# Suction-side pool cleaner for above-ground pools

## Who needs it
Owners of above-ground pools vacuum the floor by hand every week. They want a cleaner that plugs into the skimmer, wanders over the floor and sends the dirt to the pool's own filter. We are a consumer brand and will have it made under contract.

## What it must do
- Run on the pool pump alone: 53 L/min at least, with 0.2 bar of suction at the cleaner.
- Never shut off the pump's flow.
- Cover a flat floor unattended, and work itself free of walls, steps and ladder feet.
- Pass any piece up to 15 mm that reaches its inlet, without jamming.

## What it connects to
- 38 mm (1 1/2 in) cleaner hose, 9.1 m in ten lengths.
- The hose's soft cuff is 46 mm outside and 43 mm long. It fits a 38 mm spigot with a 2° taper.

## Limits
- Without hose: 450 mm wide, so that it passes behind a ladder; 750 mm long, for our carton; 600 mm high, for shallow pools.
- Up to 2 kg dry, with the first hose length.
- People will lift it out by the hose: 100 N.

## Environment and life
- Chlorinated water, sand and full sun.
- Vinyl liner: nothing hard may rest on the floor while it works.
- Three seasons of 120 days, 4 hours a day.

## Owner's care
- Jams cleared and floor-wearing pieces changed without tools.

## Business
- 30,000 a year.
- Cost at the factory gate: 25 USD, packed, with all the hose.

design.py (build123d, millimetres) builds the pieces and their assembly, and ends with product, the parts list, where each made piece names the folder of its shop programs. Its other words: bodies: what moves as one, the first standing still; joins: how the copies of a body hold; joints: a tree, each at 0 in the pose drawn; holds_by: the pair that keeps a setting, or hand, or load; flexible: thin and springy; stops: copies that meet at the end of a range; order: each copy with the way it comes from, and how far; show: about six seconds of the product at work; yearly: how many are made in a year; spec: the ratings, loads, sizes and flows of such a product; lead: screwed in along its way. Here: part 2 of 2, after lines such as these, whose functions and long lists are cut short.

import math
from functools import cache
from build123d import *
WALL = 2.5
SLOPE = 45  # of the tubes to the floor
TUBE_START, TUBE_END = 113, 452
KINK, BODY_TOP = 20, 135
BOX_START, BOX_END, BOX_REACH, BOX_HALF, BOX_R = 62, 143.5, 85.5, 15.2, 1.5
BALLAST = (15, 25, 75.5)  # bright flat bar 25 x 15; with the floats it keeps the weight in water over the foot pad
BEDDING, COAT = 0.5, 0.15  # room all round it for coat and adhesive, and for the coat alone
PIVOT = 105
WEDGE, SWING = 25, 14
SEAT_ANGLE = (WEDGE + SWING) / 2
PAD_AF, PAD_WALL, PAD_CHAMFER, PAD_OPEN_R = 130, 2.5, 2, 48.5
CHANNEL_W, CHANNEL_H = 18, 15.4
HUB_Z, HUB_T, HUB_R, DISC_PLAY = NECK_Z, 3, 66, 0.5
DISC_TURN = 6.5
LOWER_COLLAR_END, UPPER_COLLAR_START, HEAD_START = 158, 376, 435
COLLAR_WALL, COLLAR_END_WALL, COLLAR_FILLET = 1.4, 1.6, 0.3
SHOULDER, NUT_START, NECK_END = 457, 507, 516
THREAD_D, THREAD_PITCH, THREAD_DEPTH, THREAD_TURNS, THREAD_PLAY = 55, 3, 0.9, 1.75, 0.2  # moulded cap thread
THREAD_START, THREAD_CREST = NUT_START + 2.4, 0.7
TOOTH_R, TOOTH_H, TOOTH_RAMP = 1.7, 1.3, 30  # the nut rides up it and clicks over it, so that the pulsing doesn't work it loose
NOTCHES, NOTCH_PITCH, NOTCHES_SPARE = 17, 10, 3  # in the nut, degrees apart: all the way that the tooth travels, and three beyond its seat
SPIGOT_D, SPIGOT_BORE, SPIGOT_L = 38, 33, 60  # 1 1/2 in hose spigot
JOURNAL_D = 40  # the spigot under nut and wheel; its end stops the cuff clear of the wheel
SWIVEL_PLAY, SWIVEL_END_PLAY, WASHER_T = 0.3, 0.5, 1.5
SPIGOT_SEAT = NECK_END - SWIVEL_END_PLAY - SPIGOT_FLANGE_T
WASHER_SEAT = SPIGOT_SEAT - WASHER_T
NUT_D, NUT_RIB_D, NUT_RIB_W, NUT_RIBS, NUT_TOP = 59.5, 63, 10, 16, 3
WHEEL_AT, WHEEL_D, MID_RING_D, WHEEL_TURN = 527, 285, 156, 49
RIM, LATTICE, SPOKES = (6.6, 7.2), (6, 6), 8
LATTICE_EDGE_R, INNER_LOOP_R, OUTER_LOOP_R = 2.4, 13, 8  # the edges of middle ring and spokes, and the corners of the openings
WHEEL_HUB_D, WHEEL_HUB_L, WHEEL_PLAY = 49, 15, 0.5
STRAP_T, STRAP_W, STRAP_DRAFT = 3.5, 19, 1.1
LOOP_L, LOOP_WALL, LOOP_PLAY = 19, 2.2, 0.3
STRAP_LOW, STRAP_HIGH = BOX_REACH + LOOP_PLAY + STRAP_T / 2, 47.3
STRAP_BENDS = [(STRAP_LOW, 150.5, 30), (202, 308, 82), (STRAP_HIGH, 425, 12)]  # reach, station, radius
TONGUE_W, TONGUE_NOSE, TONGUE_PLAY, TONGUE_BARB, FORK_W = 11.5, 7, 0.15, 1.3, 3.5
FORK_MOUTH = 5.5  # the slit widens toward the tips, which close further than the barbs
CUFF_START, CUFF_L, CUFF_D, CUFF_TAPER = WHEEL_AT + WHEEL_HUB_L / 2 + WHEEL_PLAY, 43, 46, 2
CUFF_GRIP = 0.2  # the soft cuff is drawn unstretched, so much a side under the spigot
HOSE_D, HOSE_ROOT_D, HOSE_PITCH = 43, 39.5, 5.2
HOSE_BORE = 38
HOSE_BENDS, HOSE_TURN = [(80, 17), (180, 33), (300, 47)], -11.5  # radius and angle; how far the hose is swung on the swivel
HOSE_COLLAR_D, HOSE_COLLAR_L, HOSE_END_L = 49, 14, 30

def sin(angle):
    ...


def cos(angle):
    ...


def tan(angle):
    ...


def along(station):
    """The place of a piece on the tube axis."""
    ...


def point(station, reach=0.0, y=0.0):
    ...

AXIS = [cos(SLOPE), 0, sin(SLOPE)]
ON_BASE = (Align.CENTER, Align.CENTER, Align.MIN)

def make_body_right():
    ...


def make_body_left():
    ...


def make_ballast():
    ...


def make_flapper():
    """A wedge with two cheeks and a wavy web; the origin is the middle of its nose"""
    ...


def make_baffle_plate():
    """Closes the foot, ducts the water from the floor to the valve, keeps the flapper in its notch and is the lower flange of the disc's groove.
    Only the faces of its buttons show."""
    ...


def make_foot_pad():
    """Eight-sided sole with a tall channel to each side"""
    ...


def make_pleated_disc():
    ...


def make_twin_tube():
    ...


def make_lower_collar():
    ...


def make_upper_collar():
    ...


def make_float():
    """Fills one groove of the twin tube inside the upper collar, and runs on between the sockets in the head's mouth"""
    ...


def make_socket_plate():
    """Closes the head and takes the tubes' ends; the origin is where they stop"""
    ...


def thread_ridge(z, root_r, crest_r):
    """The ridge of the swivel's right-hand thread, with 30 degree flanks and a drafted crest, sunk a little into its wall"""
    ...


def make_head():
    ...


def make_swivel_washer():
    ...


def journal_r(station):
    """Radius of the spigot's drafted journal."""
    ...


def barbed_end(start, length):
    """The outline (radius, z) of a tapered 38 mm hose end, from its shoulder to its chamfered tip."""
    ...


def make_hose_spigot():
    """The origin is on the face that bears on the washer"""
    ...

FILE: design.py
@cache
def make_swivel_nut():
    thread_l = NECK_END - NUT_START
    height, bore_r, root_r = thread_l + NUT_TOP, journal_r(NECK_END) + SWIVEL_PLAY, THREAD_D / 2 + THREAD_PLAY
    with BuildPart() as nut:
        Cone(NUT_D / 2, NUT_D / 2 - height * tan(1), height, align=ON_BASE)
        with BuildSketch():
            with PolarLocations((NUT_RIB_D - NUT_RIB_W) / 2, NUT_RIBS):
                Circle(NUT_RIB_W / 2)
        extrude(amount=height, taper=1)
        with BuildSketch(Plane.XZ):
            Polygon((0, 0), (root_r + 0.12, 0), (root_r - 0.08, thread_l), (bore_r + 0.4, thread_l), (bore_r, thread_l + 0.4), (bore_r, height), (0, height), align=None)
        revolve(axis=Axis.Z, mode=Mode.SUBTRACT)
        with PolarLocations(THREAD_D / 2 - THREAD_DEPTH, NOTCHES, -90 - (NOTCHES - 1 - NOTCHES_SPARE) * NOTCH_PITCH, NOTCHES * NOTCH_PITCH):
            Cone(TOOTH_R + 0.15, TOOTH_R + 0.15 - TOOTH_H * tan(TOOTH_RAMP), TOOTH_H, align=ON_BASE, mode=Mode.SUBTRACT)
        # Its ridge bears on the underside of the head's
        flank = THREAD_CREST + (THREAD_DEPTH - THREAD_PLAY) * tan(30) + 0.02
        add(thread_ridge(THREAD_START - NUT_START - flank, root_r, root_r - THREAD_DEPTH))
    return nut.part


@cache
def make_deflector_wheel():
    rim_r, mid_r, hub_r = (WHEEL_D - RIM[0]) / 2, MID_RING_D / 2, WHEEL_HUB_D / 2
    bore_r, half = JOURNAL_D / 2 + WHEEL_PLAY, WHEEL_HUB_L / 2
    width, height = LATTICE
    with BuildSketch() as inner:
        Circle(mid_r - width / 2)
        Circle(hub_r + 1, mode=Mode.SUBTRACT)
        with PolarLocations(0, SPOKES // 4, angular_range=180):
            Rectangle(WHEEL_D, width, mode=Mode.SUBTRACT)
        fillet(inner.vertices(), INNER_LOOP_R)
    with BuildSketch() as outer:
        Circle(WHEEL_D / 2 - RIM[0] - 0.2)
        Circle(mid_r + width / 2, mode=Mode.SUBTRACT)
        with PolarLocations(0, SPOKES // 2, angular_range=180):
            Rectangle(WHEEL_D, width, mode=Mode.SUBTRACT)
        fillet(outer.vertices(), OUTER_LOOP_R)
    # Every second spoke runs from the hub, the others from the middle ring; they blend into rounded loops
    with BuildPart() as lattice:
        Cylinder(rim_r, height / 2, align=ON_BASE)
        for loops in (inner.sketch, outer.sketch):
            extrude(loops, amount=height / 2, taper=-2, mode=Mode.SUBTRACT)
        fillet([edge for loop in lattice.faces().sort_by(Axis.Z)[-1].inner_wires() for edge in loop.edges()], LATTICE_EDGE_R)
        mirror(about=Plane.XY)
        Cylinder(hub_r - 1.5, height, mode=Mode.SUBTRACT)
    with BuildPart() as wheel:
        with BuildSketch(Plane.XZ):
            Polygon((bore_r + 0.2, 0.5 - half), (bore_r + 0.7, -half), (hub_r - 0.3, -half), (hub_r, 0), (hub_r - 0.3, half), (bore_r, half), align=None)
            with Locations((rim_r, 0)):
                Ellipse(RIM[0] / 2, RIM[1] / 2)
        revolve(axis=Axis.Z)
        add(lattice.part)
    return wheel.part


def strap_path():
    """The strap's middle line from shoulder to shoulder, over the top of the body."""
    corners = [(STRAP_LOW, BODY_TOP), *[bend[:2] for bend in STRAP_BENDS], (STRAP_HIGH, HEAD_START)]
    with BuildLine(Plane.XZ) as path:
        FilletPolyline(*[(reach, station - BODY_TOP) for reach, station in corners], radius=[bend[2] for bend in STRAP_BENDS])
    return path.line


@cache
def make_bumper_strap():
    length = HEAD_START - BODY_TOP
    with BuildPart() as strap:
        with BuildSketch():
            with Locations((STRAP_LOW, 0)):
                Rectangle(STRAP_T, 2 * STRAP_W)
        sweep(path=strap_path())
        # Widest at the crown of the bow
        crown = strap.part.bounding_box().max.X
        with BuildSketch():
            Polygon((0, crown * tan(STRAP_DRAFT) - STRAP_W / 2), (crown + 1, -STRAP_W / 2), (crown + 1, STRAP_W / 2), (0, STRAP_W / 2 - crown * tan(STRAP_DRAFT)), align=None)
        extrude(amount=length, mode=Mode.INTERSECT)
        # A forked, barbed tongue at each end
        half, catch, barb = TONGUE_W / 2, LOOP_L + LOOP_PLAY, TONGUE_W / 2 + TONGUE_PLAY + TONGUE_BARB
        prong = [(half, -1), (half, catch), (barb, catch), (barb, catch + 1), (half - 1.5, catch + TONGUE_NOSE),
                 (FORK_MOUTH / 2, catch + TONGUE_NOSE), (FORK_W / 2, 4), (FORK_W / 4, 3)]
        for reach, z, way in ((STRAP_LOW, 0, -1), (STRAP_HIGH, length, 1)):
            with BuildSketch(Plane((reach + STRAP_T / 2, 0, z), x_dir=(0, -way, 0), z_dir=(-1, 0, 0))):
                Polygon(*prong, *[(-x, y) for x, y in prong[::-1]], align=None)
            extrude(amount=STRAP_T, taper=STRAP_DRAFT)
    return strap.part


@cache
def hose_path():
    """The middle line of the hose's ribbed part, through three bends and down to where its male cuff lies on the floor."""
    with BuildLine(Plane.XZ) as path:
        bend = None
        for radius, angle in HOSE_BENDS:
            bend = JernArc(bend @ 1 if bend else (0, CUFF_L), bend % 1 if bend else (0, 1), radius, -angle)
        end, way = bend @ 1, bend % 1
        fall = way.X * cos(HOSE_TURN) * cos(SLOPE) - way.Z * sin(SLOPE)
        height = point(CUFF_START + end.Z, end.X * cos(HOSE_TURN))[2] - barbed_end(0, HOSE_END_L)[-1][0] * math.sqrt(1 - fall**2)
        Line(end, end + way * (height / fall - HOSE_COLLAR_L - HOSE_END_L))
    return path.line


@cache
def make_hose():
    """One length of 38 mm (1 1/2 in) cleaner hose, with a plain female cuff and a barbed male one."""
    path = Wire(hose_path().edges())
    count = round(path.length / HOSE_PITCH)

    def across(place):
        return Plane(path @ place, x_dir=(0, 1, 0), z_dir=path % place)

    def ring(place, d):
        return Wire.make_circle(d / 2, across(place))

    ribs = [Solid.make_loft([ring((k + s) / count, d) for s, d in ((0, HOSE_ROOT_D), (0.5, HOSE_D), (1, HOSE_ROOT_D))]) for k in range(count)]
    skin = [face for rib in ribs for face in rib.faces().filter_by(GeomType.PLANE, reverse=True)]
    with BuildPart() as male:
        with BuildSketch(Plane.XZ):
            bore_r = SPIGOT_BORE / 2
            Polygon((HOSE_BORE / 2, 0), (HOSE_ROOT_D / 2, 0), (HOSE_COLLAR_D / 2, 2), (HOSE_COLLAR_D / 2, HOSE_COLLAR_L), *barbed_end(HOSE_COLLAR_L, HOSE_END_L),
                    (bore_r, HOSE_COLLAR_L + HOSE_END_L), (bore_r, HOSE_COLLAR_L - 2), align=None)
        revolve(axis=Axis.Z)
    with BuildPart() as hose:
        add(Solid(Shell([*skin, Face(ring(0, HOSE_ROOT_D)), Face(ring(1, HOSE_ROOT_D))])))
        sweep(Face(ring(0, HOSE_BORE)), path, mode=Mode.SUBTRACT)
        with BuildSketch(Plane.XZ):
            grip = SPIGOT_D / 2 - CUFF_GRIP
            Polygon((grip + 0.4, 0), (CUFF_D / 2, 0), (CUFF_D / 2, CUFF_L - 1), (HOSE_ROOT_D / 2, CUFF_L), (HOSE_BORE / 2, CUFF_L),
                    (grip - (CUFF_L - 2) * tan(CUFF_TAPER / 2), CUFF_L - 2), (grip - tan(CUFF_TAPER / 2), 1), align=None)
        revolve(axis=Axis.Z)
        with Locations(across(1)):
            add(male.part)
    return hose.part


if __name__ == "__main__":
    buoy = make_float()
    assembly = Compound(children=[
        Rot(0, 0, DISC_TURN) * make_pleated_disc(),  # Pleated disc-1
        Pos(0, 0, 0) * make_body_right(),  # Body right-1
        Pos(0, 0, 0) * make_body_left(),  # Body left-1
        along((BOX_START + BOX_END) / 2) * Pos(BOX_REACH - WALL - BALLAST[0] / 2 - BEDDING, 0, 0) * make_ballast(),  # Ballast-1
        along(PIVOT) * Rot(0, -SWING / 2, 0) * make_flapper(),  # Flapper-1
        Pos(0, 0, 0) * make_baffle_plate(),  # Baffle plate-1
        Pos(0, 0, 0) * make_foot_pad(),  # Foot pad-1
        along(TUBE_START) * make_twin_tube(),  # Twin tube-1
        along(BODY_TOP) * make_lower_collar(),  # Lower collar-1
        along(UPPER_COLLAR_START) * make_upper_collar(),  # Upper collar-1
        *[along(UPPER_COLLAR_START + COLLAR_END_WALL) * Rot(0, 0, turn) * buoy for turn in (0, 180)],  # Float
        along(TUBE_END) * make_socket_plate(),  # Socket plate-1
        along(HEAD_START) * make_head(),  # Head-1
        along(BODY_TOP) * make_bumper_strap(),  # Bumper strap-1
        along(WASHER_SEAT) * make_swivel_washer(),  # Swivel washer-1
        along(SPIGOT_SEAT) * make_hose_spigot(),  # Hose spigot-1
        along(NUT_START) * make_swivel_nut(),  # Swivel nut-1
        along(WHEEL_AT) * Rot(0, 0, WHEEL_TURN) * make_deflector_wheel(),  # Deflector wheel-1
        along(CUFF_START) * Rot(0, 0, HOSE_TURN) * make_hose(),  # Hose-1
    ])

WHITE, BLUE, DEEP_BLUE = "#f1f0ec plastic", "#0c68c0 plastic", "#0a60a4 plastic"


def made(name, material, finish, **more):
    return {name: {"folder": name.lower().replace(" ", "_"), "material": material, "finish": finish, **more}}


def thread(male, start):
    return {"male": male, "d": THREAD_D, "pitch": THREAD_PITCH, "from": [0, 0, start], "to": [0, 0, start + NECK_END - NUT_START]}


DOWN_AXIS = [-v for v in AXIS]
BELOW = [0, 0, -1]

product = {
    "name": "Suction-side pool cleaner",
    "yearly": 30000,
    "pieces": {
        **made("Pleated disc", "TPU", BLUE),  # polyether grade, 80 Shore A
        **made("Body right", "ASA", WHITE),
        **made("Body left", "ASA", WHITE),
        **made("Ballast", "mild steel S235", "black paint"),  # zinc plated, then sealed in epoxy powder
        **made("Flapper", "TPU", "#e6dfc8 plastic"),  # polyether grade, 95 Shore A
        **made("Baffle plate", "ASA", "black plastic"),
        **made("Foot pad", "TPU", BLUE),  # polyether grade, 90 Shore A
        **made("Twin tube", "ASA", WHITE),
        **made("Lower collar", "ASA", DEEP_BLUE),
        **made("Upper collar", "ASA", DEEP_BLUE),
        **made("Float", "foam", "light grey plastic"),  # closed-cell polyethylene
        **made("Socket plate", "ASA", WHITE),
        **made("Head", "ASA", WHITE, threads=[thread(True, NUT_START - HEAD_START)]),
        **made("Bumper strap", "HDPE", DEEP_BLUE),
        **made("Swivel washer", "HDPE", WHITE),
        **made("Hose spigot", "PVC", WHITE),  # rigid, as pool fittings are
        **made("Swivel nut", "PP", WHITE, threads=[thread(False, 0)]),  # UV-stabilised
        **made("Deflector wheel", "HDPE", WHITE),
        # The first of ten lengths of a 9.1 m hose, an EVA blend of estimated mass; the others and the skimmer adapter are left out
        "Hose": {"bought": "pool cleaner hose length 38 mm x 0.9 m, corrugated EVA, with cuffs", "material": "LDPE", "finish": WHITE, "grams": 135, "flexible": True},
    },
    "bodies": {
        "disc": ["Pleated disc-1"],
        "cleaner": ["Body right-1", "Body left-1", "Ballast-1", "Baffle plate-1", "Foot pad-1", "Twin tube-1", "Lower collar-1", "Upper collar-1",
                    "Float-1", "Float-2", "Socket plate-1", "Head-1", "Bumper strap-1", "Swivel washer-1", "Swivel nut-1"],
        "flapper": ["Flapper-1"],
        "hose": ["Hose spigot-1", "Hose-1"],
        "wheel": ["Deflector wheel-1"],
    },
    "joins": [
        ["Body left-1", "Body right-1", "glue"],  # solvent cement in the lap and on the pins; the inner walls meet dry, and suction presses the seam shut
        ["Ballast-1", "Body left-1", "glue"],  # bedded all round in polyurethane adhesive, so that the beats don't hammer it or its coat
        ["Twin tube-1", "Body right-1", "glue"],
        ["Twin tube-1", "Body left-1", "glue"],
        ["Lower collar-1", "Twin tube-1", "glue"],
        ["Lower collar-1", "Body right-1", "glue"],  # lapped over the end of both halves
        ["Lower collar-1", "Body left-1", "glue"],
        ["Upper collar-1", "Twin tube-1", "glue"],
        ["Socket plate-1", "Head-1", "glue"],
        ["Socket plate-1", "Twin tube-1", "glue"],
        ["Bumper strap-1", "Body right-1", "snap"],
        ["Bumper strap-1", "Body left-1", "snap"],
        ["Head-1", "Bumper strap-1", "snap"],
        ["Baffle plate-1", "Body right-1", "snap"],  # with both buttons pressed it draws out, and disc and flapper come free
        ["Baffle plate-1", "Body left-1", "snap"],
        ["Foot pad-1", "Baffle plate-1", "snap"],  # eight studs
        ["Swivel nut-1", "Head-1", "snap"],  # the thread holds it; the snap is only the locking tooth in its notches
        ["Hose-1", "Hose spigot-1", "press"],  # pushed over three barbs, up to the journal's shoulder
    ],
    "joints": [
        {"name": "foot", "type": "hinge", "on": "disc", "moves": "cleaner", "at": [0, 0, HUB_Z + HUB_T / 2], "axis": [0, 0, 1]},
        # The flapper has no pin: it rocks loose in its notch, and the water drives it
        {"name": "flapper", "type": "hinge", "on": "cleaner", "moves": "flapper", "at": point(PIVOT), "axis": [0, 1, 0], "range": [0, SWING], "holds_by": "load"},
        {"name": "swivel", "type": "hinge", "on": "cleaner", "moves": "hose", "at": point(SPIGOT_SEAT), "axis": AXIS},
        {"name": "wheel", "type": "hinge", "on": "hose", "moves": "wheel", "at": point(WHEEL_AT), "axis": AXIS},
    ],
    "stops": [{"joint": "flapper", "at": at, "between": ["Flapper-1", "Body right-1"]} for at in (0, SWING)],
    "order": [
        {"put": ["Body left-1"]},
        {"put": ["Ballast-1"], "from": [0, -1, 0], "travel": 30},
        {"put": ["Body right-1"], "from": [0, -1, 0], "travel": 30},
        {"group": "tubes", "steps": [
            {"put": ["Twin tube-1"]},
            {"put": ["Lower collar-1"], "from": DOWN_AXIS, "travel": 50},
            {"put": ["Upper collar-1"], "from": AXIS, "travel": 80},
            {"put": ["Float-1", "Float-2"], "from": AXIS, "travel": 80}]},
        {"put": ["@tubes"], "from": AXIS, "travel": 40},
        {"put": ["Bumper strap-1"], "from": AXIS, "travel": 40},  # a spare is sprung in between the loops
        {"group": "head", "steps": [
            {"put": ["Head-1"]},
            {"put": ["Socket plate-1"], "from": DOWN_AXIS, "travel": 40}]},
        {"put": ["@head"], "from": AXIS, "travel": 40},
        {"put": ["Swivel washer-1"], "from": AXIS, "travel": 10},
        {"put": ["Hose spigot-1"], "from": AXIS, "travel": 20},
        {"put": ["Swivel nut-1"], "path": [[v * move for v in AXIS] for move in (NECK_END - NUT_START, SPIGOT_L)], "lead": THREAD_PITCH, "at": point(NUT_START)},
        {"put": ["Flapper-1"], "from": [-cos(SLOPE + SEAT_ANGLE), 0, -sin(SLOPE + SEAT_ANGLE)], "travel": 130},
        {"put": ["Pleated disc-1"], "from": BELOW, "travel": 20},
        {"put": ["Baffle plate-1"], "from": BELOW, "travel": 90},
        {"put": ["Foot pad-1"], "from": BELOW, "travel": 15},
        {"put": ["Deflector wheel-1"], "from": AXIS, "travel": 60},
        {"put": ["Hose-1"], "from": AXIS, "travel": 45},
    ],
    "show": [{"move": {"flapper": SWING * (beat % 2), "foot": 10 * min(beat, 16 - beat), "swivel": -5 * min(beat, 16 - beat), "wheel": 22.5 * beat}, "seconds": 0.375}
             for beat in range(1, 17)],
    "spec": {
        "grams": 1500,
        # 53 L/min, drawn by 0.2 bar of suction through one tube at a time; the bore is the largest piece of debris that passes foot pad and flapper
        "flows": [{"of": "water", "bar": 0.2, "in": [2 - PAD_AF / 2, 0, CHANNEL_H / 2], "out": point(CUFF_START + CUFF_L / 2), "bore": 15}],
    },
}
